We rent small indoor flyers to universities and fire-training centres, and they keep asking for a swarm that can search a building for a gas leak. So I want a palm-sized quadcopter that smells gas, sees walls on all four sides, holds its height and position without GPS or a map, and measures its distance to the others. Plan on 3,000 a year. Only small batches, some tens at a time, get the gas and swarm-ranging gear, so that has to be an add-on. Cost matters in a middling way: these aren't toys, but they do get broken.

Keep it under 125 mm square with the propellers turning, under 35 mm high and under 45 g ready to fly with everything on. It should lift another 4.5 g for customers' experiments, and hover at least four minutes without that extra. Beginners will drop it in hard, so it must take 10 N on one corner. What usually breaks should be swapped at our counter without soldering.

It flies and charges in dry rooms at 10 to 35 °C. Customers charge from ordinary 5 V, 0.5 A USB ports with Micro-B leads. It also has to take the add-on boards we already stock: two rows of ten 0.5 mm square pins, 2.0 mm pitch, rows 22 mm apart.

**Design reasoning**

I plan on 39.1 g ready to fly and 43.6 g with the customer's load. Flight loads are small. The hard case is 10 N on one corner, which is 10 / (0.0391 × 9.81) = 26 times the aircraft's weight.

**Four rotors for 44 grams**

Each rotor carries 9.8 g in hover and 10.9 g loaded. I put 45 mm propellers on shafts 65 mm apart, which sweeps 110 mm square. The full 125 mm would allow 52 mm propellers on 73 mm spacing, and about 13% less ideal hover power. But torque for a given thrust grows with diameter, so full thrust would need 0.73 × 52/45 = 0.84 mN·m from a motor that peaks at 0.9. That leaves 6% in hand where 45 mm leaves 19%, so I stay at 45 mm.

The motor is a bought 7 × 16 mm coreless brushed type at 14,000 rpm/V, driving the propeller directly. It gives 0.68 mN·m per ampere, is rated at 0.68 mN·m and peaks at 0.9. I estimate 15 g of thrust at 25,000 rpm for 0.73 mN·m. By the square law, the loaded hover takes 0.73 × 10.9/15 = 0.53 mN·m, inside the rating. Full thrust is above it and only for moments. Four rotors give 60 g, so 43.6 g leaves 27% for control. Brushless motors would last longer, but each needs a three-phase controller, where a brushed one needs a transistor and a diode. Two sintered bushes carry the shaft, and a washer takes the 0.15 N pull.

In hover the motors draw about 4 × 0.48/0.68 = 2.8 A, or 10 W at 3.7 V, and the electronics up to 0.4 A. A 250 mAh cell would fall just short: the aircraft would be 1.4 g lighter and draw 3.1 A, but 80% of the cell lasts 0.2 Ah / 3.1 A = 3.9 minutes. So I take 300 mAh: 0.24 Ah / 3.2 A = 4.5 minutes. It is the smaller cell grown in thickness alone, by 0.2 × 6.8 = 1.4 mm to 8.2 mm, which the pins just allow; a supplier must confirm that size.

**The circuit board is the frame**

A moulded cross 3 mm square over both 92 mm diagonals would weigh 184 × 9 mm³ × 1.14 = 1.9 g and still need a board on it. So the four-layer FR4 main board has four arms of its own, 3 mm wide, flaring into the middle on 27.5 mm arcs that a router cuts easily.

The feet stand about 4 mm outside each motor's axis. At the motor mount's inner bearing point, 26.4 mm from the centre, the corner load bends the arm with 10 × 23.6 = 236 N·mm. The section there is 3.25 × 1.6 mm, so the stress is 236 / 1.39 = 170 MPa. A 1.0 mm board would see 435 MPa and break. FR4 stands roughly 350 MPa along its weave, but the arms run diagonally to it, where it is weaker, and a board 10% thin would see 210 MPa, so 1.6 mm still has to be proved by test.

**Gripping a motor without a screw**

Each mount is one polypropylene moulding: a cup for the motor, two legs, and a sleeve that slides on the arm. At 12,000 a year a mould beats printing. Polypropylene bears a lasting squeeze and bearing oil without cracking, which polycarbonate may not.

The sleeve's bridges alternate above and below the arm, so its inside needs no side core; only the two lead hooks need slides. Board thickness varies by 10%, so a plain slot would be loose or jam. Instead, two round seats above the arm and one below bend the sleeve like a leaf spring, each set 0.12 mm into a nominal arm. The cup grips the 7.0 mm can on three ribs set to 6.85 mm.

In the corner landing the outer lower bridge takes 10 × 23.6/11.2 = 21 N, and the inner seat 11 N. Polypropylene yields near 30 MPa, and I expect the sleeve to come close. The seats' own squeeze, 35 N on the lower one, comes on top. The joint stress has to be worked out for the thickest arm, and the sleeve's walls thickened if it passes yield.

The propellers are moulded in nylon, two of each hand, and pressed on the 0.8 mm shafts. The bore is 0.75 ± 0.03 mm, so the widest still grips by 0.02 mm.

**Battery above, eyes below**

A cell hung under the frame would lengthen the legs by its 8.2 mm and lift the propeller hubs to 38.2 mm, over the limit. So it lies on top between the pin rows, 0.95 mm from the pins on each side. Two die-cut foam strips carry it over the chips, and the gas board presses it down. A film thermistor on one strip stops charging at 44 °C, which leaves 9 °C over the warmest room.

The required pins run from 4 to 29 mm above the floor and join the four level boards, so no other signal wiring is needed between them. Below the frame hangs the ranger board. Laser rangers look square to their own face, so four small upright boards, the wings, point them outward between the arms. A single turning sensor would add a moving part to a thing that gets dropped. A fifth laser looks up; under the frame it is kept asleep. It serves only if this board is fitted on top, and there the wings' tabs must be kept off the pouch. Tabs of 1.4 mm would stand 0.6 mm below the board, so they are 0.6 mm long, without lead-ins, and end inside even a 0.72 mm board. Their solder is left flush, and their joints are to be drop-tested.

Lowest is the flow board, with an optical-flow sensor and a height laser. The flow lens stands 2.1 mm above the floor, and I estimate that unguarded it would touch in a flat drop from about 7 cm. So two skids, cut from the main board's sheet and glued on edge beside it, stand 0.6 mm lower and pass the blow up through the sockets and pin strips to the main board. They add 0.2 g and are to be drop-tested.

The gas board carries a metal-oxide sensor and an ultra-wideband radio, whose antenna end overhangs the front edge by 5.8 mm. The module's nearest corner clears the propeller by 4.2 mm.

**Assembly and the rental counter**

Boards arrive populated, with the wings soldered in and the skids glued on. Each motor is pressed into its mount, the mount pushed on its arm, and the twisted leads laid in the hooks and plugged in under the arm. The board exchanges the poles for two of the motors, so one motor serves everywhere. Then come the foam strips and thermistor, headers, ranger board, flow board, battery, gas board, propellers and battery plug.

Propellers, motors, mounts, plug-in boards and battery all come off without solder. The battery connector hangs in front of the USB socket and has to be swung aside to charge. The debug socket faces the rear wing, so both lower boards come off for it.

**Where it stands against the brief**

- Size: met, 110 × 110 × 30 mm against 125 × 125 × 35 mm.
- Mass under 45 g: met by the parts' estimated masses, 39.1 g.
- Extra 4.5 g: missed as it stands. Thrust suffices on paper, to be tested, but nothing on the gas board is made to hold the load. It needs a light cradle lashed to the main board's two eyes, clear of the gas sensor and the radio's antenna. Its shape hangs on the size of the customers' loads, which the brief doesn't give. The loaded aircraft weighs 43.6 g before the cradle, which leaves 27% of the thrust. The pins end 0.1 mm above the gas board's sockets, too short for another board.
- Four minutes: 4.5 estimated, with the electronics' draw counted; to be tested.
- 10 N on a corner: to be tested, the sleeve first.
- Counter repair: met for the pieces that plug or press on. A broken arm means a whole new main board, supplied with its battery lead, foam and thermistor.
- Gas, walls, height, drift and ranging: sensors are fitted; all to be tested, above all how quickly gas reaches its sensor in the rotors' wash. But brushes spark and could light a leak, so this aircraft must be barred from burnable gas and seek only test gas mixed too thin to burn. The search for a burnable leak is missed: it needs brushless motors and the whole aircraft certified for explosive atmospheres, which may not fit under 45 g.
- Add-on pins: size and spacing met, but a stocked board fits only in place of one of my three plug-in boards. Whether you need one beside all three is still to be asked; that would take longer pins.
- Micro-B charging: met with the aircraft off, at 0.2 A of the port's 0.5 A, with the battery connector swung aside. Switched on, it takes up to 0.1 + 0.4 = 0.5 A, which leaves nothing in hand and has to be measured.
- Room temperature: the charge cut-off suits it; to be tested. Flight isn't shown yet: hover time at 10 °C and the heat of cell and motors at 35 °C are to be measured.
- Gas gear as an add-on: met. It lifts off the pins, but it also holds the battery down, so aircraft without it carry the same 1 mm gas board, bare but for its two sockets. That sits at the same height and presses the battery just as hard.
- Cost: not costed; parts, moulds and spares must be priced before release.

One more need is missed. At full thrust the small motor and battery plugs run above their catalogue currents and could overheat. The battery's pair, listed for 3 A, is over already in hover, at 3.2 A. They must give way to larger ones, rated for at least 0.73/0.68 = 1.1 A and 4 × 1.1 + 0.4 = 4.8 A. Room for them has still to be worked out: under each arm the present plug and socket fill the gap between the pin strip and the motor mount, and the battery's pair already hangs in front of the USB socket.

The larger plugs, the cradle and the brushless motors are not in the model below. Plugs, cradle, the supplier's word on the cell, the sleeve's stress, the prices and the open tests hold up its release, the motors and certification any search for burnable gas.

design.py (build123d, millimetres) builds the pieces and their assembly, and ends with product, the parts list, where each made piece names the folder of its shop programs. Its other words: bodies: what moves as one, the first standing still; joins: how the copies of a body hold; joints: a tree, each at 0 in the pose drawn; cables: drawn only; order: each copy with the way it comes from, and how far; show: about six seconds of the product at work; yearly: how many are made in a year; spec: the ratings, loads, sizes and flows of such a product; drives: what moves each axis; tools: tool points with their payload; balances: it walks, flies, swims or balances; tolerances: datums, sizes and fits that matter, by piece. Part 1 of 2:

FILE: design.py
"""Gas-sensing nano quadcopter. +x is the front, +y the left; it stands on its eight feet."""

import functools
import math

from build123d import *


ON_BASE = (Align.CENTER, Align.CENTER, Align.MIN)
TOP, UNDER = 1, -1
PLUS, MINUS = 1, -1

# ---- Rotors: arm direction, sense from above (+1 anticlockwise), angle of the blades
MOTOR_RADIUS = 46
ROTORS = {"M1": (-45, 1, -35), "M2": (-135, -1, 185), "M3": (135, 1, -15), "M4": (45, -1, 185)}

# ---- Expansion port: two rows of ten 0.5 mm square pins at 2.0 mm pitch, 22 mm apart
PORT_PINS, PORT_PITCH, PORT_ROWS, PORT_HOLE = 10, 2, 22, 0.9
PIN_SIDE, PIN_ABOVE, PIN_BELOW, PIN_POINT = 0.5, 15, 6, 0.12
STRIP_WIDTH, STRIP_HEIGHT, STRIP_NICK, STRIP_SEAM = 2, 4, 0.25, 0.15
SOCKET_LENGTH, SOCKET_WIDTH, SOCKET_HEIGHT = 20.4, 2, 2
SOCKET_GRIP, SOCKET_FUNNEL = 0.04, 0.3
CONTACT_THICK, CONTACT_HEIGHT, CONTACT_TAIL = 0.25, 1.6, 2
PIN_XS = [((PORT_PINS - 1) / 2 - i) * PORT_PITCH for i in range(PORT_PINS)]
ROW_YS = (PORT_ROWS / 2, -PORT_ROWS / 2)
CONTACT_PLACES = [Pos(x, 0) * Rot(0, 0, 180 * (n % 2)) for n, x in enumerate(PIN_XS, 1)]  # tails to alternate sides

# ---- Main board, which is the frame
MAIN_Z, MAIN_THICK = 14, 1.6
MAIN_TOP = MAIN_Z + MAIN_THICK
ARM_TIP, ARM_WIDTH, ARM_CORNER = 40, 3, 0.5
FLARE_START, FLARE_RADIUS = 29, 27.5
NOSE_TIP, NOSE_WIDTH, NOSE_BLEND = 18.6, 2, 3
TAIL_END, TAIL_WIDTH, TAIL_BLEND = -17.6, 15, 1.8
EYE_SPAN, EYE_WIDTH, EYE_HOLE, EYE_BLEND = 30, 3.6, 2, 0.8
LEAD_PADS, LEAD_HOLE = ((-15.2, -4), (-15.2, -6.4)), 1
LAMP_RADIUS, MOTOR_SOCKET_RADIUS = 22.3, 19.6

# ---- Battery: 1S 300 mAh pouch on two foam strips. They lie wholly on bare board, and the chips stand free between them
PAD_LENGTH, PAD_WIDTH, PAD_THICK, PAD_CORNER, PAD_SQUEEZE = 20, 3, 3, 0.5, 0.9
PAD_X, PAD_SPAN = 0.7, 13.4
CELL_LENGTH, CELL_WIDTH, CELL_THICK, CELL_FRONT = 26.5, 19.6, 8.2, 16
CELL_EDGE, CELL_END_EDGE, WRAP_THICK = 2.6, 1.2, 0.15
GUARD_LENGTH, GUARD_WIDTH, GUARD_THICK, GUARD_RISE, GUARD_EDGE = 6, 19, 3.4, 2.8, 0.8
FOLD_HEIGHT, FOLD_PROUD, FOLD_EDGE = 3.4, 0.2, 0.3  # the pouch's side seams, folded flat
PLEATS, PLEAT_PITCH, PLEAT_DEPTH = 11, 1.2, 0.2  # across its front end
CELL_Z = MAIN_TOP + PAD_THICK - PAD_SQUEEZE
# A film thermistor is stuck along the left strip, which presses it on the pouch and keeps the board's heat off it
FILM_RUN, FILM_WIDTH, FILM_THICK, FILM_BEAD = 13.5, 3, 0.1, (2, 1.4, 0.3)  # the bead squeezes the foam by 40 %
FILM_DROP, FILM_TAIL, FILM_LEAD, FILM_PITCH, FILM_BEND = 1.8, 1.5, 0.5, 1.8, 0.8
FILM_AT = (PAD_X - PAD_LENGTH / 2, PAD_SPAN / 2)

# ---- Gas board
GAS_Z, GAS_THICK, GAS_CORNER = CELL_Z + CELL_THICK, 1, 1.5
GAS_SIDE = ((20.5, 7.5), (12, 14.5), (-13.5, 14.5), (-16.5, 10.5))
UWB_LENGTH, UWB_WIDTH, UWB_THICK, UWB_PITCH, UWB_NOTCH = 23, 13, 0.8, 1.4, 0.6
UWB_LANDS, UWB_FIRST_LAND, UWB_LAND, UWB_TOE = 8, 2.5, (0.45, 0.9, 0.05), 0.7
SHIELD_SIDE, SHIELD_HEIGHT, SHIELD_WALL, SHIELD_CUT, SHIELD_X = 11.8, 2, 0.2, 1, -4.8
SHIELD_SLIT, SHIELD_NOTCH, SHIELD_NOTCHES, SHIELD_NOTCH_PITCH = 0.15, (2, 0.5), 3, 3
UWB_ANTENNA, UWB_ANTENNA_X = (8, 6, 1.3), 7.2

# ---- Ranger board with its four upright wings, and flow board
THIN_BOARD = 0.8
RANGER_Z = MAIN_Z - STRIP_HEIGHT - SOCKET_HEIGHT - THIN_BOARD
RANGER_QUARTER, RANGER_CORNER = ((17.5, 6.8), (12.5, 7.8), (10.5, 10.2), (10.5, 13.8), (6.5, 16.8)), 1.5
WING_LENGTH, WING_HEIGHT = 11, 4
# A tab at each end of a wing's foot is soldered into a plated slot. The two differ, so the wing goes in one way only
TAB_WIDTHS, TAB_DEPTH, TAB_ROOT = {-1: 3, 1: 1.6}, 0.6, 0.5  # the tabs end inside even a 0.72 board, to spare the pouch when the deck rides on top
# The slots' round ends clear the square corners of a wing that is 0.88 thick and routed 0.2 large
SLOT_WIDTH, SLOT_OUTER, SLOT_INNER = THIN_BOARD + 0.3, 0.5, TAB_ROOT + 0.3  # width, and how far it runs past each side of the tab
WING_SLOTS = {end: (end * (WING_LENGTH - width + SLOT_OUTER - SLOT_INNER) / 2, width + SLOT_OUTER + SLOT_INNER) for end, width in TAB_WIDTHS.items()}  # middle, length
HALF_HOLE, HALF_HOLE_PITCH, HALF_HOLES = 0.6, 1.5, 3
HALF_HOLE_MIDDLE = (TAB_WIDTHS[-1] - TAB_WIDTHS[1]) / 2
WING_SEATS = {"front": (0, 15.4), "left": (90, 14.8), "rear": (180, 15.4), "right": (270, 14.8)}
LASER_BODY, LASER_WINDOW, LASER_WINDOW_SPAN = (4.9, 2.5, 1.5), (1.3, 1.7, 0.2), 2.7
FLOW_Z = RANGER_Z - SOCKET_HEIGHT - THIN_BOARD
FLOW_LENGTH, FLOW_WIDTH, FLOW_CORNER = 21, 28, 0.5
# The lens stands 2.1 above the feet, and the arms give that much in a flat drop of about 7 cm. Two skids beside it stand 0.6 lower
SKID_LENGTH, SKID_HEIGHT, SKID_CORNER, SKID_SPAN = 10, 2.9, 1, 16
FLOW_CHIP, LENS_BASE, LENS_BARREL, LENS_HEIGHT = (6, 6, 0.8), (5.6, 5.6, 0.9), 4, 0.6  # PMW3901 with its lens, 6 x 6 x 2.3

# ---- Motor: 7 x 16 coreless, 0.8 mm shaft. Heights run from the foot of the can
MOTOR_Z = 9.5
CAN_D, CAN_LENGTH, CAN_EDGE = 7, 16, 0.6
CAN_WALL, CAN_END = 0.3, 0.6
SHAFT_D, SHAFT_FOOT, SHAFT_TIP, SHAFT_PLAY = 0.8, 0.6, 19.7, 0.04
TUBE_D, TUBE_BORE, TUBE_FOOT, TUBE_TOP, BUSH_LENGTH = 1.9, 1.5, 4.6, 16.6, 1.2
MAGNET_D, MAGNET_FOOT, MAGNET_LENGTH = 4.8, 5, 10.4
COIL_D, COIL_BORE, COIL_FOOT, COIL_LENGTH = 6.1, 5.2, 3.3, 11.2
DISC_THICK, DISC_HUB, WASHER_D, WASHER_THICK = 1, 1.3, 1.6, 0.2
COMMUTATOR_D, COMMUTATOR_FOOT, SEGMENTS, SEGMENT_GAP = 1.7, 1.5, 5, 0.1
CAP_HEIGHT, CAP_FLOOR, CAP_ROOM, LEAD_SPAN = 2.9, 1.3, 5.2, 2.4
BRUSH_LENGTH, BRUSH_THICK, BRUSH_HEIGHT, BRUSH_POST = 2.6, 0.1, 0.7, 0.7

# ---- Motor mount, in natural polypropylene, which bears a lasting squeeze and the motor's oil without cracking.
# Its origin is on the motor's axis at the feet, and +x points away from the frame
DRAFT = 0.7
CUP_D, CUP_FOOT, CUP_TOP, CUP_EDGE, CUP_BLEND, LEAD_IN = 9.3, 7, 17.7, 0.4, 0.7, 0.3
# Three round ribs without draft grip the can over the cup's whole depth, and the wall springs between them
CUP_BORE, CUP_GRIP, CUP_RIBS, CUP_RIB_D, BORE_DRAFT = 7.1, 0.15, 3, 2, 0.5  # 80 N on each rib
LEDGE_THICK, LEDGE_HOLE, SKIRT_BORE, WIRE_NOTCH = 1.05, 5, 7, 2.2
FIN_ANGLE, FIN_INNER, FIN_OUTER, FIN_THICK, FIN_SHOULDER, FOOT_EDGE = 38, 3.7, 7.3, 1.35, 1.3, 0.35
LEG_TAPER, LEG_TOE = 0.3, 0.9
SLEEVE_FOOT, SLEEVE_TOP, SLEEVE_END, SLEEVE_WALL, SLEEVE_BLEND, COLLAR_SINK = 12.9, 16.8, -23.3, 1.1, 1.4, 0.05
# The way clears the largest arm, 3.2 x 1.76. Three round seats across it, two above the arm and one below, bend the sleeve like a leaf spring,
# so that the smallest arm, 2.8 x 1.44, is gripped too. In a landing the arm's tip comes down on the outer lower bridge
ARM_PLAY, FLARE_RELIEF, SHUT_OFF = 0.15, 0.5, 3
WAY_FLOOR, WAY_ROOF = MAIN_Z - 0.2, MAIN_TOP + 0.3
SEATS, SEAT_RADIUS, SEAT_GRIP = ((-19.6, TOP), (-14.9, UNDER), (-6.7, TOP)), 2, 0.12  # 35 N on the lower seat
CRUSH_RIB, CRUSH_CREST, CRUSH_GRIP = 0.4, 0.1, 0.15  # four ribs centre the arm: height, radius of the crest, and how far each is crushed
KNEE = FLARE_START - MOTOR_RADIUS + FLARE_RELIEF
WINDOWS = ((SLEEVE_END - 1, -21.9), (-16.6, -13.7), (-11.1, -8.3))  # from above; the first forks round the lamp
FORK_X, FORK_RADIUS = -22.2, 1.8
RIB_D, RIB_PROUD, RIB_XS = 0.8, 0.15, (-19.2, -17.9, *WINDOWS[1], -12.4, *WINDOWS[2])
HOOKS = ((-15.15, 1, 2.6, 4), (-10.1, -1, 1.9, 10))  # place, side, length, taper in degrees
HOOK_DROP, HOOK_LIP, HOOK_REACH, HOOK_CORNER = 2.15, 0.8, 2.8, 0.4

# ---- Propeller, 45 mm: about 9.5 g of thrust at 20000 rpm, and 15 g for 0.73 mN m at 25000
# Stations: radius, chord, blade angle, height of the chord's middle, thickness
HUB_D, HUB_HEIGHT, HUB_EDGE = 3.8, 3.3, 0.5
PIP_D, PIP_HEIGHT, SPRUE_DRAFT = 1.4, 0.3, 2  # the pip is the stub of the sprue
HUB_GRIP, HUB_DEPTH = 0.05, 2.8  # a plain bore that grips the shaft all round
HUB_TOLERANCE = 0.03  # each way on the bore, so that the widest one still grips
BLADE_LAND, BLADE_CAMBER = 0.35, 0.04
BLADE = (
    (1, 2.6, 32, 1.6, 1.1), (3.5, 3.8, 32, 1.6, 1), (6.5, 5.6, 28, 1.6, 0.9), (9.5, 7.2, 23, 1.7, 0.85),
    (12.5, 8.3, 19, 1.8, 0.8), (15.5, 8.7, 16, 1.9, 0.75), (18, 8.3, 14, 2, 0.7), (20, 7.1, 13, 2.1, 0.7),
    (21.5, 5.1, 12, 2.2, 0.65), (22.5, 2.2, 12, 2.2, 0.6),
)
PROP_Z = MOTOR_Z + SHAFT_TIP - HUB_DEPTH

# ---- Plugs and leads
MOTOR_SOCKET, MOTOR_PLUG, MOTOR_PITCH = (4.2, 4.25, 3.5), (3.4, 3.1, 2.2), 1.25  # Molex PicoBlade 53048-0210 and 51021-0200, 1.25 mm
SOCKET_EAR, SOCKET_WINDOW = (1.3, 0.85, 1.6), 0.8
POST_D, POST_X, POST_TAIL, POST_HOLE = 0.3, -2.35, 2.3, 0.5  # the socket's two posts are soldered through the arm
PLUG_AXIS, PLUG_FLANGE, PLUG_GRIP, PLUG_KEY, KEY_PLAY = 1.8, 1, 0.04, 0.8, 0.2
BATTERY_HOOD, BATTERY_SHANK, BATTERY_PLUG, BATTERY_PITCH = (6.5, 3.4, 6.4), (3.5, 2.8, 4.8), (8, 2.4, 4.8), 2  # Molex 51005 and 51006, 2.0 mm
BATTERY_PLUG_AT, BATTERY_PLUG_TILT, BATTERY_PLUG_DEPTH = (-22, 2.4, 19.1), 12, 5.5  # it hangs on its leads, and swings upright to let the USB plug in
MOTOR_WIRE, BATTERY_WIRE, WIRE_TURNS, WIRE_BEND, WIRE_SAG = 0.6, 1.4, 1.5, 2.2, 1
LEAD_STEPS, LOOP_STEPS = 48, 12
BATTERY_LOOPS = {PLUS: (-18.5, 16.4, 21.6), MINUS: (-17.5, 18.4, 22.6)}  # plus takes the plug's lower pole
PIGTAIL_LOOPS = {PLUS: ((-14.4, -7.5, 18.6), (-17.5, -12, 20.2), (-20.8, -14.2, 18.4), (-21.7, -11.6, 16)), MINUS: ((-18, -11.9, 17.6),)}

# ---- Packages of the soldered parts: length, width, height
USB_SHELL, USB_MOUTH, USB_TONGUE, USB_BEVEL = (5, 7.5, 2.45), (3.5, 6.9, 1.85), (5, 0.6), 0.75  # USB Micro-B
# Its shell has four legs, which are soldered in plated slots and end inside the board. Slots: x, y, length, width
USB_SLOTS = [(x, side * y, *size) for x, y, size in ((0.4, 3.5, (1.15, 0.55)), (-2.3, 2.5, (0.55, 0.85))) for side in (1, -1)]
USB_LEG_DEPTH, USB_LEG_PLAY = 1.2, (0.45, 0.3)  # play along and across a slot
DEBUG_SOCKET, DEBUG_MOUTH = (4.25, 8, 2.9), (3, 7, 1.9)  # JST SH SM06B-SRSS-TB; it hangs inboard of the rear wing
LQFP_BODY, LQFP_LEAD, LQFP_PITCH, LQFP_LEADS = (10, 10, 1.5), (12, 0.2, 0.3), 0.5, 16
RADIO_BODY, INERTIAL_BODY, ANTENNA_BODY = (6, 6, 0.9), (4.5, 3, 0.95), (3.2, 1.6, 1.3)
BUTTON_BODY, BUTTON_KEY = (2.6, 3.5, 1.35), (0.6, 1.7, 0.9)
SENSOR_BODY, SENSOR_VENT, SENSOR_VENT_PITCH = (3.2, 2.5, 1), 0.4, (1, 0.8)
INDUCTOR_BODY, INDUCTOR_CUT, LAMP_BODY, PACKAGE_EDGE = (4, 4, 1.8), 0.5, (1.6, 0.8, 1.1), 0.2

# ---- Soldered parts that are pieces of their own: x, y, turn, side of the board
SPOTS = {
    "Flight processor": (-1.5, 0, 180, UNDER),
    "Radio processor": (0.7, -1.5, 0, TOP),
    "Inertial unit": (-6.4, 2.2, 0, TOP),
    "Chip antenna": (16.5, 0, 0, TOP),
    "Power button": (12.8, -7.2, 15, TOP),
    "USB socket": (-15.6, 2.5, 180, TOP),
    "Debug socket": (-12.8, 2.5, 180, UNDER),
    "UWB module": (14.8, 0, 0, TOP),
    "Gas sensor": (-7.2, -5, 0, TOP),
    "Inductor": (-11.6, -1.8, 0, TOP),
    "Gas lamp": (-5.7, 2, 0, TOP),
    "Up laser": (0, 0, 90, TOP),  # it serves when the deck rides on top; under the frame it is kept asleep
    "Down laser": (6.8, 0, 90, UNDER),
    "Flow sensor": (0, 0, 0, UNDER),
}


def slope(height, degrees=DRAFT):
    return abs(height) * math.tan(math.radians(degrees))


def polar(radius, degrees):
    return radius * math.cos(math.radians(degrees)), radius * math.sin(math.radians(degrees))


def corners_near(sketch, points):
    return [sketch.vertices().sort_by_distance((x, y, 0))[0] for x, y in points]


def port_holes():
    with GridLocations(PORT_PITCH, PORT_ROWS, PORT_PINS, 2):
        Hole(PORT_HOLE / 2)


# ================================================================ Boards

def make_main_board():
    def on_arm(angle, along, across):
        return Vector(along, across).rotate(Axis.Z, angle)

    half = ARM_WIDTH / 2
    with BuildPart() as board:
        with BuildSketch() as plan:
            with BuildLine():
                for angle in (45, 135, 225, 315):
                    Polyline(*(on_arm(angle, *p) for p in ((FLARE_START, -half), (ARM_TIP, -half), (ARM_TIP, half), (FLARE_START, half))))
                    RadiusArc(on_arm(angle, FLARE_START, half), on_arm(angle + 90, FLARE_START, -half), FLARE_RADIUS)
            make_face()
            fillet([v for v in plan.vertices() if math.hypot(v.X, v.Y) > ARM_TIP], ARM_CORNER)
            Rectangle(NOSE_TIP, NOSE_WIDTH, align=(Align.MIN, Align.CENTER))
            Rectangle(-TAIL_END, TAIL_WIDTH, align=(Align.MAX, Align.CENTER))
            SlotCenterToCenter(EYE_SPAN, EYE_WIDTH, rotation=90)
            waist = EYE_SPAN / 2 - 1.5
            fillet(corners_near(plan, [(waist, s * NOSE_WIDTH / 2) for s in (1, -1)]), NOSE_BLEND)
            fillet(corners_near(plan, [(-waist - 1, s * TAIL_WIDTH / 2) for s in (1, -1)]), TAIL_BLEND)
            fillet(corners_near(plan, [(s * EYE_WIDTH / 2, t * waist) for s in (1, -1) for t in (1, -1)]), EYE_BLEND)
            fillet(corners_near(plan, [(NOSE_TIP, s * NOSE_WIDTH / 2) for s in (1, -1)]), ARM_CORNER)
        extrude(amount=MAIN_THICK)
        port_holes()
        with GridLocations(0, EYE_SPAN, 1, 2):
            Hole(EYE_HOLE / 2)
        with Locations(*LEAD_PADS):
            Hole(LEAD_HOLE / 2)
        with PolarLocations(MOTOR_SOCKET_RADIUS + POST_X, len(ROTORS), start_angle=ROTORS["M1"][0]):
            with GridLocations(0, MOTOR_PITCH, 1, 2):
                Hole(POST_HOLE / 2)
        with BuildSketch():
            with Locations(Pos(*SPOTS["USB socket"][:2]) * Rot(0, 0, SPOTS["USB socket"][2])):
                for x, y, *size in USB_SLOTS:
                    with Locations((x, y)):
                        SlotOverall(max(size), min(size), rotation=90 * (size[1] > size[0]))
        extrude(amount=MAIN_THICK, mode=Mode.SUBTRACT)
    return board.part


def make_gas_board():
    with BuildPart() as board:
        with BuildSketch() as plan:
            Polygon(*GAS_SIDE, *[(x, -y) for x, y in reversed(GAS_SIDE)], align=None)
            fillet(plan.vertices(), GAS_CORNER)
        extrude(amount=GAS_THICK)
        port_holes()
    return board.part


def make_ranger_board():
    left = [*RANGER_QUARTER, *[(-x, y) for x, y in reversed(RANGER_QUARTER)]]
    with BuildPart() as board:
        with BuildSketch() as plan:
            Polygon(*left, *[(x, -y) for x, y in reversed(left)], align=None)
            fillet(plan.vertices(), RANGER_CORNER)
            for angle, distance in WING_SEATS.values():
                for middle, length in WING_SLOTS.values():
                    with Locations(Rot(0, 0, angle) * Pos(distance + THIN_BOARD / 2, middle)):
                        SlotOverall(length, SLOT_WIDTH, rotation=90, mode=Mode.SUBTRACT)
        extrude(amount=THIN_BOARD)
        port_holes()
    return board.part


def make_ranger_wing():
    foot = -WING_HEIGHT / 2
    with BuildPart() as board:
        with BuildSketch() as plan:
            Rectangle(WING_LENGTH, WING_HEIGHT)
            for end, width in TAB_WIDTHS.items():
                with Locations((end * (WING_LENGTH - width) / 2, foot)):
                    Rectangle(width, TAB_DEPTH, align=(Align.CENTER, Align.MAX))
            fillet(corners_near(plan, [(end * (WING_LENGTH / 2 - width), foot) for end, width in TAB_WIDTHS.items()]), TAB_ROOT)
        extrude(amount=THIN_BOARD)
        with Locations((HALF_HOLE_MIDDLE, foot)):
            with GridLocations(HALF_HOLE_PITCH, 0, HALF_HOLES, 1):
                Hole(HALF_HOLE / 2)
    return board.part


def make_flow_board():
    with BuildPart() as board:
        with BuildSketch():
            RectangleRounded(FLOW_LENGTH, FLOW_WIDTH, FLOW_CORNER)
        extrude(amount=THIN_BOARD)
        port_holes()
    return board.part


def make_flow_skid():
    """A strip of the main board's sheet that stands on edge under the flow board. The ends of its foot are rounded."""
    with BuildPart() as skid:
        with BuildSketch() as plan:
            Rectangle(SKID_LENGTH, SKID_HEIGHT, align=(Align.CENTER, Align.MAX))
            fillet(plan.vertices().group_by(Axis.Y)[0], SKID_CORNER)
        extrude(amount=MAIN_THICK)
    return skid.part


def make_battery_pad():
    with BuildPart() as pad:
        with BuildSketch():
            RectangleRounded(PAD_LENGTH, PAD_WIDTH, PAD_CORNER)
        extrude(amount=PAD_THICK)
    return pad.part


# ================================================================ Motor mount

def arm_half(x, grow):
    """Half the arm's width at x along the mount, wider by grow."""
    radius = FLARE_RADIUS - grow
    return ARM_WIDTH / 2 + grow + radius - math.sqrt(radius**2 - min(x - KNEE, 0) ** 2)


def arm_plan(z, grow, start, end):
    """The arm's outline at height z, wider by grow on each side, from start to end along the mount."""
    half, mouth = arm_half(end, grow), arm_half(start, grow)
    with BuildSketch(Plane.XY.offset(z), mode=Mode.PRIVATE) as plan:
        with BuildLine():
            Polyline((KNEE, -half), (end, -half), (end, half), (KNEE, half))
            TangentArc((KNEE, half), (start, mouth), tangent=(-1, 0))
            Line((start, mouth), (start, -mouth))
            TangentArc((KNEE, -half), (start, -mouth), tangent=(-1, 0))
        make_face()
    return plan.sketch


def sleeve_plan(z):
    """The sleeve's outline at height z. It is blended into a collar that lies within the cup's wall."""
    lean = slope(z - SLEEVE_FOOT)
    walls, collar = arm_plan(z, SLEEVE_WALL - lean, SLEEVE_END + lean, 0), CUP_D / 2 - lean - COLLAR_SINK
    with BuildSketch(Plane.XY.offset(z), mode=Mode.PRIVATE) as plan:
        add(Pos(0, 0, -z) * walls)
        Circle(collar)
        fillet(corners_near(plan, [(-collar, s * arm_half(0, SLEEVE_WALL)) for s in (1, -1)]), SLEEVE_BLEND)
    return plan.sketch


def arm_way(foot, top, grow=0, draft=0):
    """The room between the sleeve's side walls, which ends at the stop for the arm's tip."""
    plans = [arm_plan(z, more + ARM_PLAY, SLEEVE_END - 1, ARM_TIP - MOTOR_RADIUS + more) for z, more in ((foot, grow), (top, grow + slope(top - foot, draft)))]
    with BuildPart(mode=Mode.PRIVATE) as way:
        if draft:
            loft(plans, ruled=True)
        else:
            extrude(plans[0], amount=top - foot, dir=(0, 0, 1))
    return way.part


def window_wedges(windows, foot, top):
    """Wedges across the sleeve that narrow downward: a window above the arm, a bridge below it."""
    with BuildPart(mode=Mode.PRIVATE) as wedges:
        with BuildSketch(Plane.XZ):
            for start, end in windows:
                low, high = slope(MAIN_TOP - foot, SHUT_OFF), slope(top - MAIN_TOP, SHUT_OFF)
                Polygon((start + low, foot), (end - low, foot), (end + high, top), (start - high, top), align=None)
        extrude(amount=CUP_D, both=True)
    return wedges.part


def lead_ins(xs, z):
    """Chamfers across the sleeve, for the edges of the bridges that the arm's tip meets."""
    with BuildPart(mode=Mode.PRIVATE) as chamfers:
        with BuildSketch(Plane.XZ):
            with Locations(*[(x, z) for x in xs]):
                RegularPolygon(LEAD_IN, 4)
        extrude(amount=CUP_D, both=True)
    return chamfers.part


def cup_ribs():
    """Round ribs from the ledge to the cup's mouth, where they are led in."""
    crest, depth = (CAN_D - CUP_GRIP) / 2, CUP_TOP - LEAD_IN - MOTOR_Z
    with BuildPart(mode=Mode.PRIVATE) as ribs:
        with BuildSketch(Plane.XY.offset(MOTOR_Z)):
            with PolarLocations(crest + CUP_RIB_D / 2, CUP_RIBS):
                Circle(CUP_RIB_D / 2)
            Circle(crest + 2 * LEAD_IN, mode=Mode.INTERSECT)
        extrude(amount=depth)
        with Locations((0, 0, MOTOR_Z + depth)):
            Cone(crest - CUP_GRIP, crest + LEAD_IN, 2 * LEAD_IN, align=(Align.CENTER, Align.CENTER, Align.MAX), mode=Mode.SUBTRACT)
    return ribs.part


def arm_seat(x, side):
    """A round seat across the way, on its roof or its floor. Its flank leads the arm in."""
    face, root = (MAIN_TOP, WAY_ROOF) if side == TOP else (MAIN_Z, WAY_FLOOR)
    with BuildPart(mode=Mode.PRIVATE) as seat:
        with BuildSketch(Plane.XZ):
            with Locations((x, face + side * (SEAT_RADIUS - SEAT_GRIP))):
                Circle(SEAT_RADIUS)
            with Locations((x, root)):
                Rectangle(2 * SEAT_RADIUS, 2 * SEAT_RADIUS, align=(Align.CENTER, Align.MIN if side == TOP else Align.MAX), mode=Mode.SUBTRACT)
        extrude(amount=arm_half(x, ARM_PLAY + SLEEVE_WALL / 2), both=True)
    return seat.part


def crush_rib():
    """The section of a three-sided rib with a rounded crest, which lies at the origin and points to +x."""
    with BuildSketch(mode=Mode.PRIVATE) as rib:
        with Locations((CRUSH_CREST, 0)):
            RegularPolygon(2 * (CRUSH_RIB + CRUSH_CREST) / 3, 3, align=(Align.MAX, Align.CENTER))
        fillet(rib.vertices().sort_by(Axis.X)[-1], CRUSH_CREST)
    return rib.sketch


def fin():
    """A bumper fin along +x that runs on below the cup as a leg."""
    with BuildPart(mode=Mode.PRIVATE) as leg:
        for z, outer in ((0, FIN_OUTER - LEG_TAPER), (SLEEVE_FOOT, FIN_OUTER), (CUP_TOP, FIN_OUTER)):
            less = 2 * slope(z - SLEEVE_FOOT)
            with BuildSketch(Plane.XY.offset(z)):
                with Locations(((FIN_INNER + outer) / 2, 0)):
                    SlotOverall(outer - FIN_INNER - less, FIN_THICK - less)
        loft(ruled=True)
        fillet(leg.edges().group_by(Axis.Z)[0], FOOT_EDGE)
        with BuildSketch(Plane.XZ):
            with Locations((FIN_OUTER - FIN_SHOULDER, CUP_TOP - FIN_SHOULDER)):
                Rectangle(2 * FIN_SHOULDER, 2 * FIN_SHOULDER, align=(Align.MIN, Align.MIN))
                Circle(FIN_SHOULDER, mode=Mode.SUBTRACT)
            with Locations((FIN_OUTER - LEG_TAPER - LEG_TOE, LEG_TOE)):
                Rectangle(2 * LEG_TOE, 2 * LEG_TOE, align=(Align.MIN, Align.MAX))
                Circle(LEG_TOE, mode=Mode.SUBTRACT)
        extrude(amount=FIN_THICK, both=True, mode=Mode.SUBTRACT)
    return leg.part


def hook(side, length, taper):
    """An L-shaped hook for the motor leads that hangs from one wall of the sleeve."""
    outer = ARM_WIDTH / 2 + SLEEVE_WALL
    inner, tip, foot = ARM_WIDTH / 2, outer - HOOK_REACH, SLEEVE_FOOT - HOOK_DROP
    half = length / 2 - slope(HOOK_DROP, taper)
    with BuildPart(mode=Mode.PRIVATE) as claw:
        for z, long, edge in ((foot, half, outer - slope(HOOK_DROP)), (SLEEVE_FOOT, length / 2, outer)):
            with BuildSketch(Plane.XY.offset(z)):
                with Locations((0, side * (edge + tip) / 2)):
                    Rectangle(2 * long, edge - tip)
        loft(ruled=True)
        fillet(claw.edges().group_by(Axis.Z)[0], HOOK_CORNER)
        with Locations((0, side * (inner - HOOK_REACH / 2), foot + HOOK_LIP)):
            Box(2 * length, HOOK_REACH, HOOK_DROP, align=ON_BASE, mode=Mode.SUBTRACT)
    return claw.part


@functools.cache
def make_motor_mount():
    cup, bore, skirt = CUP_D / 2, CUP_BORE / 2, SKIRT_BORE / 2
    root, ledge, mouth = CUP_FOOT - CUP_BLEND, MOTOR_Z - LEDGE_THICK, bore + slope(CUP_TOP - MOTOR_Z, BORE_DRAFT)
    lean = slope(SLEEVE_TOP - SLEEVE_FOOT)
    plans = [sleeve_plan(z) for z in (SLEEVE_FOOT, SLEEVE_TOP)]
    room = arm_way(WAY_FLOOR, WAY_ROOF)
    windows = arm_way(WAY_ROOF, CUP_TOP, draft=DRAFT) & (window_wedges(WINDOWS, WAY_FLOOR, CUP_TOP) + lead_ins([end for _, end in WINDOWS[1:]], WAY_ROOF))
    openings = arm_way(SLEEVE_FOOT, WAY_ROOF) - (window_wedges(WINDOWS[1:], SLEEVE_FOOT, CUP_TOP) - lead_ins([WINDOWS[1][0]], WAY_FLOOR))
    leg, hooks = fin(), [(x, hook(*shape)) for x, *shape in HOOKS]
    can_ribs, side_rib, seats = cup_ribs(), crush_rib(), [arm_seat(*seat) for seat in SEATS]
    with BuildPart() as mount:
        # Cup, with the fins and the sleeve blended into it
        with BuildSketch(Plane.XZ) as section:
            Polygon((0, CUP_FOOT), (cup - slope(SLEEVE_FOOT - CUP_FOOT), CUP_FOOT), (cup, SLEEVE_FOOT), (cup - slope(CUP_TOP - SLEEVE_FOOT), CUP_TOP), (0, CUP_TOP), align=None)
            fillet(corners_near(section, [(cup, CUP_FOOT)]), CUP_EDGE)
        revolve(axis=Axis.Z)
        for angle in (FIN_ANGLE, -FIN_ANGLE):
            add(leg, rotation=(0, 0, angle))
            fillet(mount.edges(Select.NEW).filter_by_position(Axis.Z, 0, SLEEVE_TOP), CUP_BLEND)
        loft(plans, ruled=True)
        # Ribs on both walls
        with Locations(*[(x, s * (arm_half(x, SLEEVE_WALL) + RIB_PROUD - RIB_D / 2), SLEEVE_FOOT) for x in RIB_XS for s in (1, -1)]):
            Cone(RIB_D / 2, RIB_D / 2 - lean, SLEEVE_TOP - SLEEVE_FOOT, align=ON_BASE)
        for x, claw in hooks:
            with Locations((x, 0)):
                add(claw)
        # Seat for the 7 mm motor, its ledge, and the way out for its leads
        with BuildSketch(Plane.XZ):
            Polygon((0, root), (skirt, root), (skirt - slope(ledge - root), ledge), (LEDGE_HOLE / 2, ledge), (LEDGE_HOLE / 2, MOTOR_Z), (bore, MOTOR_Z),
                    (mouth, CUP_TOP - LEAD_IN), (mouth + LEAD_IN, CUP_TOP), (0, CUP_TOP), align=None)
        revolve(axis=Axis.Z, mode=Mode.SUBTRACT)
        add(can_ribs)
        with Locations((0, 0, CUP_FOOT)):
            Box(CUP_D, WIRE_NOTCH, ledge - CUP_FOOT, align=(Align.MAX, Align.CENTER, Align.MIN), mode=Mode.SUBTRACT)
        # Way for the arm: bridges alternate above and below it
        add([room, windows, openings], mode=Mode.SUBTRACT)
        add(seats)
        with Locations((FORK_X, 0, MAIN_TOP - SEAT_GRIP)):
            Cylinder(FORK_RADIUS, SLEEVE_TOP - MAIN_Z, align=ON_BASE, mode=Mode.SUBTRACT)
        with BuildSketch(Plane.XY.offset(WAY_FLOOR)):
            for side in (1, -1):
                with Locations(*[(sum(window) / 2, side * (ARM_WIDTH / 2 - CRUSH_GRIP)) for window in WINDOWS[1:]]):
                    add(side_rib, rotation=-90 * side)
        extrude(amount=WAY_ROOF - WAY_FLOOR)
    return mount.part


# ================================================================ Propellers

def blade_point(station, along, hand, rise=0):
    """A point of a blade's section: along runs from -1 at the trailing to 1 at the leading edge, rise is above the camber line."""
    radius, chord, angle, height, _ = station
    y, z = polar(along * chord / 2, angle)
    return Vector(radius, hand * y, height + z + BLADE_CAMBER * chord * (1 - along**2) + rise)


def blade_section(station, hand):
    def skin(side):
        swell = (station[4] - BLADE_LAND) / 2
        return [blade_point(station, u, hand, side * (BLADE_LAND / 2 + swell * (1 - u**4) * (1 + u / 5))) for u in (-1, -0.7, -0.25, 0.25, 0.7, 1)]

    upper, lower = skin(1), skin(-1)
    with BuildLine(mode=Mode.PRIVATE) as outline:
        Spline(*upper)
        Line(upper[-1], lower[-1])
        Spline(*reversed(lower))
        Line(lower[0], upper[0])
    return Face(Wire(outline.edges()))


def propeller(hand):
    sections = [blade_section(station, hand) for station in BLADE]
    with BuildPart(mode=Mode.PRIVATE) as blade:
        loft(sections)
    bore = (SHAFT_D - HUB_GRIP) / 2
    with BuildPart() as prop:
        Cylinder(HUB_D / 2, HUB_HEIGHT, align=ON_BASE)
        fillet(prop.edges().group_by(Axis.Z)[-1], HUB_EDGE)
        with Locations((0, 0, HUB_HEIGHT)):
            Cone(PIP_D / 2, PIP_D / 2 - slope(PIP_HEIGHT, SPRUE_DRAFT), PIP_HEIGHT, align=ON_BASE)
        with PolarLocations(0, 2):
            add(blade.part)
        # Seat for the 0.8 mm shaft
        Cylinder(bore, HUB_DEPTH, align=ON_BASE, mode=Mode.SUBTRACT)
        Cone(bore + LEAD_IN, bore, LEAD_IN, align=ON_BASE, mode=Mode.SUBTRACT)
    return prop.part


def make_propeller_ccw():
    return propeller(1)


def make_propeller_cw():
    return propeller(-1)


# ================================================================ Motor, bought as a unit

def ring(outer, bore, foot, length):
    with BuildPart() as part:
        with BuildSketch(Plane.XY.offset(foot)):
            Circle(outer / 2)
            Circle(bore / 2, mode=Mode.SUBTRACT)
        extrude(amount=length)
    return part.part


def make_motor_can():
    with BuildPart() as can:
        Cylinder(CAN_D / 2, CAN_LENGTH, align=ON_BASE)
        fillet(can.edges().group_by(Axis.Z)[-1], CAN_EDGE)
        Cylinder(CAN_D / 2 - CAN_WALL, CAN_LENGTH - CAN_END, align=ON_BASE, mode=Mode.SUBTRACT)
        Hole(TUBE_D / 2)
    return can.part


def make_motor_tube():
    return ring(TUBE_D, TUBE_BORE, TUBE_FOOT, TUBE_TOP - TUBE_FOOT)


def make_motor_magnet():
    return ring(MAGNET_D, TUBE_D, MAGNET_FOOT, MAGNET_LENGTH)


def make_motor_bush():
    return ring(TUBE_BORE, SHAFT_D + SHAFT_PLAY, 0, BUSH_LENGTH)


def make_motor_cap():
    with BuildPart() as cap:
        Cylinder(CAN_D / 2 - CAN_WALL, CAP_HEIGHT, align=ON_BASE)
        with Locations((0, 0, CAP_FLOOR)):
            Cylinder(CAP_ROOM / 2, CAP_HEIGHT, align=ON_BASE, mode=Mode.SUBTRACT)
        with Locations((0, 0, SHAFT_FOOT)):
            Cylinder((SHAFT_D + SHAFT_PLAY) / 2, CAP_HEIGHT, align=ON_BASE, mode=Mode.SUBTRACT)
        with GridLocations(0, LEAD_SPAN, 1, 2):
            Hole(MOTOR_WIRE / 2)
    return cap.part


def make_motor_brush():
    """A leaf that bears on the commutator, on a post that stands over its lead."""
    with BuildPart() as brush:
        with Locations((0, LEAD_SPAN / 2, CAP_FLOOR)):
            Cylinder(BRUSH_POST / 2, COMMUTATOR_FOOT - CAP_FLOOR - SHAFT_PLAY, align=ON_BASE)
        with Locations((0, LEAD_SPAN / 2 + BRUSH_POST / 4, CAP_FLOOR)):
            Box(BRUSH_LENGTH / 2, BRUSH_THICK, BRUSH_HEIGHT + BRUSH_POST, align=(Align.MAX, Align.CENTER, Align.MIN))
        with Locations((-BRUSH_LENGTH / 2, COMMUTATOR_D / 2, CAP_FLOOR + BRUSH_POST)):
            Box(BRUSH_THICK, (LEAD_SPAN - COMMUTATOR_D) / 2 + BRUSH_POST / 4, BRUSH_HEIGHT, align=Align.MIN)
            Box(BRUSH_LENGTH, BRUSH_THICK, BRUSH_HEIGHT, align=Align.MIN)
    return brush.part


def make_motor_shaft():
    with BuildPart() as shaft:
        with Locations((0, 0, SHAFT_FOOT)):
            Cylinder(SHAFT_D / 2, SHAFT_TIP - SHAFT_FOOT, align=ON_BASE)
        chamfer(shaft.edges().filter_by(GeomType.CIRCLE), PIN_POINT)
    return shaft.part


def make_motor_disc():
    with BuildPart() as disc:
        with Locations((0, 0, COIL_FOOT)):
            Cylinder(COIL_BORE / 2, DISC_THICK, align=ON_BASE)
        with Locations((0, 0, COMMUTATOR_FOOT)):
            Cylinder(DISC_HUB / 2, COIL_FOOT - COMMUTATOR_FOOT, align=ON_BASE)
        Hole(SHAFT_D / 2)
    return disc.part


def make_motor_winding():
    return ring(COIL_D, COIL_BORE, COIL_FOOT, COIL_LENGTH)


def make_motor_commutator():
    with BuildPart() as commutator:
        with BuildSketch(Plane.XY.offset(COMMUTATOR_FOOT)):
            Circle(COMMUTATOR_D / 2)
            Circle(DISC_HUB / 2, mode=Mode.SUBTRACT)
            with PolarLocations(COMMUTATOR_D / 2, SEGMENTS):
                Rectangle(2 * SEGMENT_GAP, SEGMENT_GAP, mode=Mode.SUBTRACT)
        extrude(amount=COIL_FOOT - COMMUTATOR_FOOT)
    return commutator.part


def make_motor_washer():
    return ring(WASHER_D, SHAFT_D, COIL_FOOT + DISC_THICK, WASHER_THICK)


# ================================================================ Bought connectors

def make_socket_contact():
    """It bears on the pin inside the socket; its tail is soldered to the board beside it."""
    way = PIN_SIDE - SOCKET_GRIP
    face, back = way / 2, way / 2 + CONTACT_THICK
    with BuildPart() as contact:
        with BuildSketch(Plane.YZ) as section:
            Polygon((face, 0), (CONTACT_TAIL, 0), (CONTACT_TAIL, CONTACT_THICK), (back, CONTACT_THICK), (back, CONTACT_HEIGHT), (face, CONTACT_HEIGHT), align=None)
            chamfer(corners_near(section, [(face, 0), (back, CONTACT_THICK)]), SOCKET_FUNNEL)
        extrude(amount=way / 2, both=True)
    return contact.part


def make_deck_socket():
    way, contact = PIN_SIDE - SOCKET_GRIP, make_socket_contact()
    with BuildPart() as socket:
        Box(SOCKET_LENGTH, SOCKET_WIDTH, SOCKET_HEIGHT, align=ON_BASE)
        with GridLocations(PORT_PITCH, 0, PORT_PINS, 1):
            Box(way, way, SOCKET_HEIGHT, align=ON_BASE, mode=Mode.SUBTRACT)
        chamfer([e for e in socket.edges() if abs(e.length - way) < 0.01], SOCKET_FUNNEL)
        with Locations(*CONTACT_PLACES):
            add(contact, mode=Mode.SUBTRACT)
    return socket.part


def make_header_strip():
    with BuildPart() as strip:
        with BuildSketch():
            Rectangle(PORT_PINS * PORT_PITCH, STRIP_WIDTH)
            with GridLocations(PORT_PITCH, STRIP_WIDTH, PORT_PINS + 1, 2):
                RegularPolygon(STRIP_NICK, 4, mode=Mode.SUBTRACT)
            with GridLocations(PORT_PITCH, 0, PORT_PINS, 1):
                Rectangle(PIN_SIDE, PIN_SIDE, mode=Mode.SUBTRACT)
        extrude(amount=STRIP_HEIGHT)
        # The seam between its two tiers
        with BuildSketch(Plane.YZ):
            with Locations(*[(side * STRIP_WIDTH / 2, STRIP_HEIGHT / 2) for side in (1, -1)]):
                RegularPolygon(STRIP_SEAM, 4)
        extrude(amount=PORT_PINS * PORT_PITCH, both=True, mode=Mode.SUBTRACT)
    return strip.part


def make_header_pin():
    with BuildPart() as pin:
        Box(PIN_SIDE, PIN_SIDE, PIN_BELOW + STRIP_HEIGHT + PIN_ABOVE, align=ON_BASE)
        chamfer(pin.edges().filter_by(Plane.XY), PIN_POINT)
    return pin.part


def make_motor_post():
    """A contact of the motor socket, bent down behind the housing and through the board."""
    with BuildPart() as post:
        with BuildLine(Plane.XZ):
            FilletPolyline((POST_X, -POST_TAIL), (POST_X, PLUG_AXIS), (MOTOR_SOCKET[0] / 2 - MOTOR_PLUG[0] / 2, PLUG_AXIS), radius=0.75 * POST_D)
        with BuildSketch(Plane.XY.offset(-POST_TAIL)):
            with Locations((POST_X, 0)):
                Circle(POST_D / 2)
        sweep()
    return post.part


def make_motor_socket():
    """Its mouth faces +x; a slot in its roof takes the plug's key, and two ears flank the posts."""
    length, width, height = MOTOR_SOCKET
    depth, way_width, way_height = MOTOR_PLUG
    with BuildPart() as socket:
        Box(length, width, height, align=ON_BASE)
        with Locations(*[(-length / 2, s * (width - SOCKET_EAR[1]) / 2) for s in (1, -1)]):
            Box(*SOCKET_EAR, align=(Align.MAX, Align.CENTER, Align.MIN))
        with Locations((length / 2 - depth + SOCKET_WINDOW, 0, PLUG_AXIS)):
            Box(SOCKET_WINDOW, SOCKET_WINDOW, height, align=ON_BASE, mode=Mode.SUBTRACT)
        with Locations((length / 2, 0, PLUG_AXIS)):
            Box(2 * depth, way_width - PLUG_GRIP, way_height - PLUG_GRIP, mode=Mode.SUBTRACT)
            Box(depth, PLUG_KEY + KEY_PLAY, height, align=ON_BASE, mode=Mode.SUBTRACT)
        with Locations(*[(0, s * MOTOR_PITCH / 2, PLUG_AXIS) for s in (1, -1)]):
            Cylinder(POST_D / 2, length, rotation=(0, 90, 0), mode=Mode.SUBTRACT)
    return socket.part


def make_motor_plug():
    length, width, height = MOTOR_SOCKET
    depth, plug_width, plug_height = MOTOR_PLUG
    with BuildPart() as plug:
        with Locations((length / 2, 0, PLUG_AXIS)):
            Box(depth, plug_width, plug_height, align=(Align.MAX, Align.CENTER, Align.CENTER))
            chamfer(plug.edges().group_by(Axis.X)[0], LEAD_IN)
            Box(depth / 2, PLUG_KEY, height - PLUG_AXIS, align=(Align.MAX, Align.CENTER, Align.MIN))
        with Locations((length / 2, 0, height)):
            Box(PLUG_FLANGE, width, plug_height - KEY_PLAY, align=(Align.MIN, Align.CENTER, Align.MAX))
        with Locations(*[(0, s * MOTOR_PITCH / 2, PLUG_AXIS) for s in (1, -1)]):
            Cylinder(MOTOR_WIRE / 2, 2 * length, rotation=(0, 90, 0), mode=Mode.SUBTRACT)
    return plug.part


def battery_poles(length):
    with Locations(*[(0, 0, s * BATTERY_PITCH / 2) for s in (1, -1)]):
        Cylinder(BATTERY_WIRE / 2, length, rotation=(0, 90, 0), mode=Mode.SUBTRACT)


def make_battery_socket():
    """The hooded housing on the main board's pigtail. Its mouth is at the origin and faces +x."""
    behind = (Align.MAX, Align.CENTER, Align.CENTER)
    with BuildPart() as housing:
        Box(*BATTERY_HOOD, align=behind)
        chamfer(housing.edges().group_by(Axis.X)[0].filter_by(Axis.Y), (BATTERY_HOOD[2] - BATTERY_SHANK[2]) / 2)
        with Locations((-BATTERY_HOOD[0], 0)):
            Box(*BATTERY_SHANK, align=behind)
        Box(BATTERY_PLUG_DEPTH, BATTERY_PLUG[1] - PLUG_GRIP, BATTERY_PLUG[2] - PLUG_GRIP, align=behind, mode=Mode.SUBTRACT)
        with Locations((0, -BATTERY_PLUG[1] / 2 + PLUG_GRIP)):
            Box(BATTERY_PLUG_DEPTH / 2, BATTERY_HOOD[1], 2 * PLUG_KEY + KEY_PLAY, align=(Align.MAX, Align.MAX, Align.CENTER), mode=Mode.SUBTRACT)
        battery_poles(4 * BATTERY_HOOD[0])
    return housing.part


def make_battery_plug():
    with BuildPart() as plug:
        with Locations((-BATTERY_PLUG_DEPTH, 0)):
            Box(*BATTERY_PLUG, align=(Align.MIN, Align.CENTER, Align.CENTER))
        chamfer(plug.edges().group_by(Axis.X)[0], LEAD_IN)
        Box(BATTERY_PLUG_DEPTH - 1, BATTERY_HOOD[1] / 2, 2 * PLUG_KEY, align=(Align.CENTER, Align.MAX, Align.CENTER))
        battery_poles(2 * BATTERY_PLUG[0])
    return plug.part


def make_usb_socket():
    """Its mouth faces +x, and the tongue lies in the mouth's upper half."""
    length, width, height = USB_SHELL
    depth, way_width, way_height = USB_MOUTH
    with BuildPart() as socket:
        with BuildSketch(Plane.YZ) as shell:
            Rectangle(width, height, align=(Align.CENTER, Align.MIN))
            chamfer(shell.vertices().group_by(Axis.Y)[0], USB_BEVEL)
            fillet(shell.vertices(), (height - way_height) / 2)
        extrude(amount=length / 2, both=True)
        for x, y, *size in USB_SLOTS:
            along, across = max(size) - USB_LEG_PLAY[0], min(size) - USB_LEG_PLAY[1]
            with Locations((x, y, -USB_LEG_DEPTH)):
                Box(along, across, USB_LEG_DEPTH + USB_BEVEL, rotation=(0, 0, 90 * (size[1] > size[0])), align=ON_BASE)
        with BuildSketch(Plane.YZ.offset(length / 2)) as mouth:
            with Locations((0, height / 2)):
                Rectangle(way_width, way_height)
                chamfer(mouth.vertices().group_by(Axis.Y)[0], USB_BEVEL)
                Rectangle(*USB_TONGUE, align=(Align.CENTER, Align.MIN), mode=Mode.SUBTRACT)
        extrude(amount=-depth, mode=Mode.SUBTRACT)
    return socket.part


def make_debug_socket():
    with BuildPart() as socket:
        Box(*DEBUG_SOCKET, align=ON_BASE)
        with Locations((DEBUG_SOCKET[0] / 2, 0, DEBUG_SOCKET[2] / 2)):
            Box(*DEBUG_MOUTH, align=(Align.MAX, Align.CENTER, Align.CENTER), mode=Mode.SUBTRACT)
    return socket.part


# ================================================================ Bought cell, modules and sensors

def pack_section(inset, folds=True):
    """The pack seen from its end, less inset all round."""
    with BuildSketch(Plane.YZ, mode=Mode.PRIVATE) as section:
        with Locations((0, CELL_THICK / 2)):
            RectangleRounded(CELL_WIDTH - 2 * FOLD_PROUD - 2 * inset, CELL_THICK - 2 * inset, CELL_EDGE - inset)
            if folds:
                RectangleRounded(CELL_WIDTH - 2 * inset, FOLD_HEIGHT - 2 * inset, FOLD_EDGE - inset)
    return section.sketch


def make_battery_wrap():
    """The pack's shrunk sleeve, which keeps the pouch off the pins and sockets."""
    section = Pos(-CELL_END_EDGE, 0) * (pack_section(0) - pack_section(WRAP_THICK))
    with BuildPart() as wrap:
        extrude(section, amount=CELL_LENGTH - 2 * CELL_END_EDGE, dir=(-1, 0, 0))
    return wrap.part


def make_battery_cell():
    body, seams = pack_section(WRAP_THICK, folds=False), Pos(-CELL_END_EDGE, 0) * pack_section(WRAP_THICK)
    with BuildPart() as cell:
        extrude(body, amount=CELL_LENGTH, dir=(-1, 0, 0))
        fillet(cell.edges().filter_by(Plane.YZ), CELL_END_EDGE)
        extrude(seams, amount=CELL_LENGTH - 2 * CELL_END_EDGE, dir=(-1, 0, 0))
        with BuildSketch():
            with GridLocations(0, PLEAT_PITCH, 1, PLEATS):
                RegularPolygon(PLEAT_DEPTH, 4)
        extrude(amount=CELL_THICK, mode=Mode.SUBTRACT)
    return cell.part


def make_cell_thermistor():
    """Its origin is on the board at the foam's rear end. The film runs forward under the pouch, and back down to two bare leads."""
    low, high = FILM_THICK / 2, CELL_Z - MAIN_TOP - FILM_THICK / 2
    end = -FILM_DROP - FILM_TAIL
    with BuildPart() as film:
        with BuildLine(Plane.XZ):
            FilletPolyline((end, low), (-FILM_DROP, low), (-FILM_BEND, high), (FILM_RUN, high), radius=FILM_BEND)
        with BuildSketch(Plane.YZ.offset(end)):
            with Locations((0, low)):
                Rectangle(FILM_WIDTH, FILM_THICK)
        sweep()
        with Locations((end, 0)):
            with GridLocations(0, FILM_PITCH, 1, 3):
                Box(FILM_TAIL, FILM_PITCH - FILM_LEAD, 1, align=(Align.MIN, Align.CENTER, Align.MIN), mode=Mode.SUBTRACT)
        with Locations((FILM_RUN - FILM_BEAD[0], 0, CELL_Z - MAIN_TOP)):
            Box(*FILM_BEAD, align=(Align.CENTER, Align.CENTER, Align.MAX))
    return film.part


def make_battery_guard():
    """The protection board, wrapped in polyimide tape, on the cell's rear seam."""
    with BuildPart() as guard:
        with Locations((-CELL_LENGTH, 0, GUARD_RISE)):
            Box(GUARD_LENGTH, GUARD_WIDTH, GUARD_THICK, align=(Align.MAX, Align.CENTER, Align.MIN))
        fillet(guard.edges().filter_by(Axis.X) + guard.edges().group_by(Axis.X)[0], GUARD_EDGE)
    return guard.part

def uwb_lands():
    """The module's 24 edge lands, in the order of their numbers; +x of each points outward."""
    rear, side = -UWB_LENGTH / 2, UWB_WIDTH / 2
    along = [rear + UWB_FIRST_LAND + i * UWB_PITCH for i in range(UWB_LANDS)]
    across = [((UWB_LANDS - 1) / 2 - i) * UWB_PITCH for i in range(UWB_LANDS)]
    spots = [(x, side, 90) for x in reversed(along)] + [(rear, y, 180) for y in across] + [(x, -side, 270) for x in along]
    return [Pos(x, y) * Rot(0, 0, turn) for x, y, turn in spots]


def make_uwb_carrier():
    with BuildPart() as carrier:
        Box(UWB_LENGTH, UWB_WIDTH, UWB_THICK, align=ON_BASE)
        with Locations(*uwb_lands()):
            Hole(UWB_NOTCH / 2)
    return carrier.part


def make_uwb_contact():
    """A plated half hole with its land, drawn with the solder that fills it and runs out on the gas board"""
    with BuildPart() as contact:
        Cylinder(UWB_NOTCH / 2, UWB_THICK, align=ON_BASE)
        with Locations((0, 0, UWB_THICK)):
            Box(*UWB_LAND, align=(Align.MAX, Align.CENTER, Align.MIN))
        with BuildSketch(Plane.XZ):
            Polygon((0, 0), (UWB_TOE, 0), (UWB_TOE, UWB_LAND[2]), (0, UWB_THICK + UWB_LAND[2]), align=None)
        extrude(amount=UWB_LAND[1] / 2, both=True)
    return contact.part


def make_uwb_shield():
    """A folded can: its walls part at the cut corners, and stand on feet between notches."""
    half, cut_corners = SHIELD_SIDE / 2, ((1, 1), (1, -1), (-1, 1))
    with BuildPart() as shield:
        with BuildSketch(Plane.XY.offset(UWB_THICK)) as plan:
            with Locations((SHIELD_X, 0)):
                Rectangle(SHIELD_SIDE, SHIELD_SIDE)
            chamfer(corners_near(plan, [(SHIELD_X + s * half, t * half) for s, t in cut_corners]), SHIELD_CUT)
        extrude(amount=SHIELD_HEIGHT)
        offset(amount=-SHIELD_WALL, openings=shield.faces().sort_by(Axis.Z)[0])
        fillet(shield.edges().group_by(Axis.Z)[-1], SHIELD_WALL)
        with Locations((SHIELD_X, 0, UWB_THICK)):
            with PolarLocations(half, 4):
                with GridLocations(0, SHIELD_NOTCH_PITCH, 1, SHIELD_NOTCHES):
                    Box(4 * SHIELD_WALL, *SHIELD_NOTCH, align=ON_BASE, mode=Mode.SUBTRACT)
                with GridLocations(0, 2 * (half - SHIELD_CUT - SHIELD_WALL), 1, 2):
                    Box(4 * SHIELD_WALL, SHIELD_SLIT, SHIELD_HEIGHT - 2 * SHIELD_WALL, align=ON_BASE, mode=Mode.SUBTRACT)
    return shield.part


def block(size, at=(0, 0, 0), edge=PACKAGE_EDGE / 2):
    with BuildPart() as part:
        with Locations(at):
            Box(*size, align=ON_BASE)
        chamfer(part.edges().group_by(Axis.Z)[-1], edge)
    return part.part


def make_uwb_antenna():
    return block(UWB_ANTENNA, (UWB_ANTENNA_X, 0, UWB_THICK))


def make_gas_sensor():
    """A ceramic package; four vents in its lid lead to the hotplate."""
    with BuildPart() as sensor:
        Box(*SENSOR_BODY, align=ON_BASE)
        with Locations((0, 0, SENSOR_BODY[2])):
            with GridLocations(*SENSOR_VENT_PITCH, 2, 2):
                Hole(SENSOR_VENT / 2, SENSOR_BODY[2] / 2)
    return sensor.part


def make_inductor():
    with BuildPart() as coil:
        Box(*INDUCTOR_BODY, align=ON_BASE)
        chamfer(coil.edges().filter_by(Axis.Z), INDUCTOR_CUT)
        fillet(coil.edges().group_by(Axis.Z)[-1], PACKAGE_EDGE)
    return coil.part


def make_laser_ranger():
    with BuildPart() as laser:
        Box(*LASER_BODY, align=ON_BASE)
        with Locations((0, 0, LASER_BODY[2] - LASER_WINDOW[2])):
            with GridLocations(LASER_WINDOW_SPAN, 0, 2, 1):
                Box(*LASER_WINDOW, align=ON_BASE, mode=Mode.SUBTRACT)
    return laser.part


def make_laser_window():
    with BuildPart() as window:
        with Locations((0, 0, LASER_BODY[2] - LASER_WINDOW[2])):
            Box(*LASER_WINDOW, align=ON_BASE)
    return window.part


def make_flow_sensor():
    with BuildPart() as sensor:
        Box(*FLOW_CHIP, align=ON_BASE)
        with Locations((0, 0, FLOW_CHIP[2])):
            Box(*LENS_BASE, align=ON_BASE)
        with Locations((0, 0, FLOW_CHIP[2] + LENS_BASE[2])):
            Cylinder(LENS_BARREL / 2, LENS_HEIGHT, align=ON_BASE)
            Cone(LENS_BARREL / 8, LENS_BARREL / 3, LENS_HEIGHT, align=ON_BASE, mode=Mode.SUBTRACT)
    return sensor.part


def make_flight_processor():
    span, width, height = LQFP_LEAD
    with BuildPart() as chip:
        Box(*LQFP_BODY, align=ON_BASE)
        chamfer(chip.edges().group_by(Axis.Z)[-1], PACKAGE_EDGE)
        with GridLocations(LQFP_PITCH, 0, LQFP_LEADS, 1):
            Box(width, span, height, align=ON_BASE)
        with GridLocations(0, LQFP_PITCH, 1, LQFP_LEADS):
            Box(span, width, height, align=ON_BASE)
    return chip.part


def make_radio_processor():
    return block(RADIO_BODY)


def make_inertial_unit():
    return block(INERTIAL_BODY)


def make_chip_antenna():
    return block(ANTENNA_BODY)


def make_power_button():
    """Its key stands out toward +x and is pushed from the side."""
    with BuildPart() as button:
        Box(*BUTTON_BODY, align=ON_BASE)
        with Locations((BUTTON_BODY[0] / 2, 0, BUTTON_BODY[2] / 2)):
            Box(*BUTTON_KEY, align=(Align.MIN, Align.CENTER, Align.CENTER))
    return button.part


def make_lamp():
    return block(LAMP_BODY, edge=PACKAGE_EDGE)


# ================================================================ Places

def arm(name):
    """The frame of a motor mount."""
    return Rot(0, 0, ROTORS[name][0]) * Pos(MOTOR_RADIUS, 0)


def motor(name, rise=0):
    return arm(name) * Pos(0, 0, MOTOR_Z + rise)


def prop(name):
    return Pos(*polar(MOTOR_RADIUS, ROTORS[name][0]), PROP_Z) * Rot(0, 0, ROTORS[name][2])


def on_board(spot, foot, thick):
    x, y, turn, side = spot
    return Pos(x, y, foot + thick * (side == TOP)) * Rot(0, 0, turn) * Rot(180 * (side == UNDER), 0, 0)


def motor_socket_spot(name):
    return (*polar(MOTOR_SOCKET_RADIUS, ROTORS[name][0]), ROTORS[name][0], UNDER)


def lamp_spot(name):
    return (*polar(LAMP_RADIUS, ROTORS[name][0]), ROTORS[name][0] + 90, TOP)


def wing(name):
    """A wing stands on the ranger board with its face outward."""
    angle, distance = WING_SEATS[name]
    return Rot(0, 0, angle) * Plane.YZ.offset(distance).location * Pos(0, RANGER_Z + THIN_BOARD + WING_HEIGHT / 2)


MAIN, GAS, RANGER, FLOW = (MAIN_Z, MAIN_THICK), (GAS_Z, GAS_THICK), (RANGER_Z, THIN_BOARD), (FLOW_Z, THIN_BOARD)
SOCKET_PLACES = [Pos(0, y, foot + thick) for foot, thick in (MAIN, GAS, RANGER, FLOW) for y in ROW_YS]
BATTERY_PLACE = Pos(CELL_FRONT, 0, CELL_Z)
PLUG_PLACE = Pos(*BATTERY_PLUG_AT) * Rot(BATTERY_PLUG_TILT, 0, 0) * Rot(0, 0, 90)
UWB_PLACE = on_board(SPOTS["UWB module"], *GAS)
LASER_PLACES = [*[wing(name) * Pos(0, 0, THIN_BOARD) for name in WING_SEATS], on_board(SPOTS["Up laser"], *RANGER), on_board(SPOTS["Down laser"], *FLOW)]


# ================================================================ Leads

def point(place, *xyz):
    return (place * Pos(*xyz)).position


def cable(diameter, finish, points):
    ways = [(b - a).normalized() for a, b in zip([points[0], *points], [*points[1:], points[-1]])]
    return {"d": diameter, "finish": finish, "through": [["frame", [round(v, 2) for v in p], [round(v, 3) for v in w]] for p, w in zip(points, ways)]}
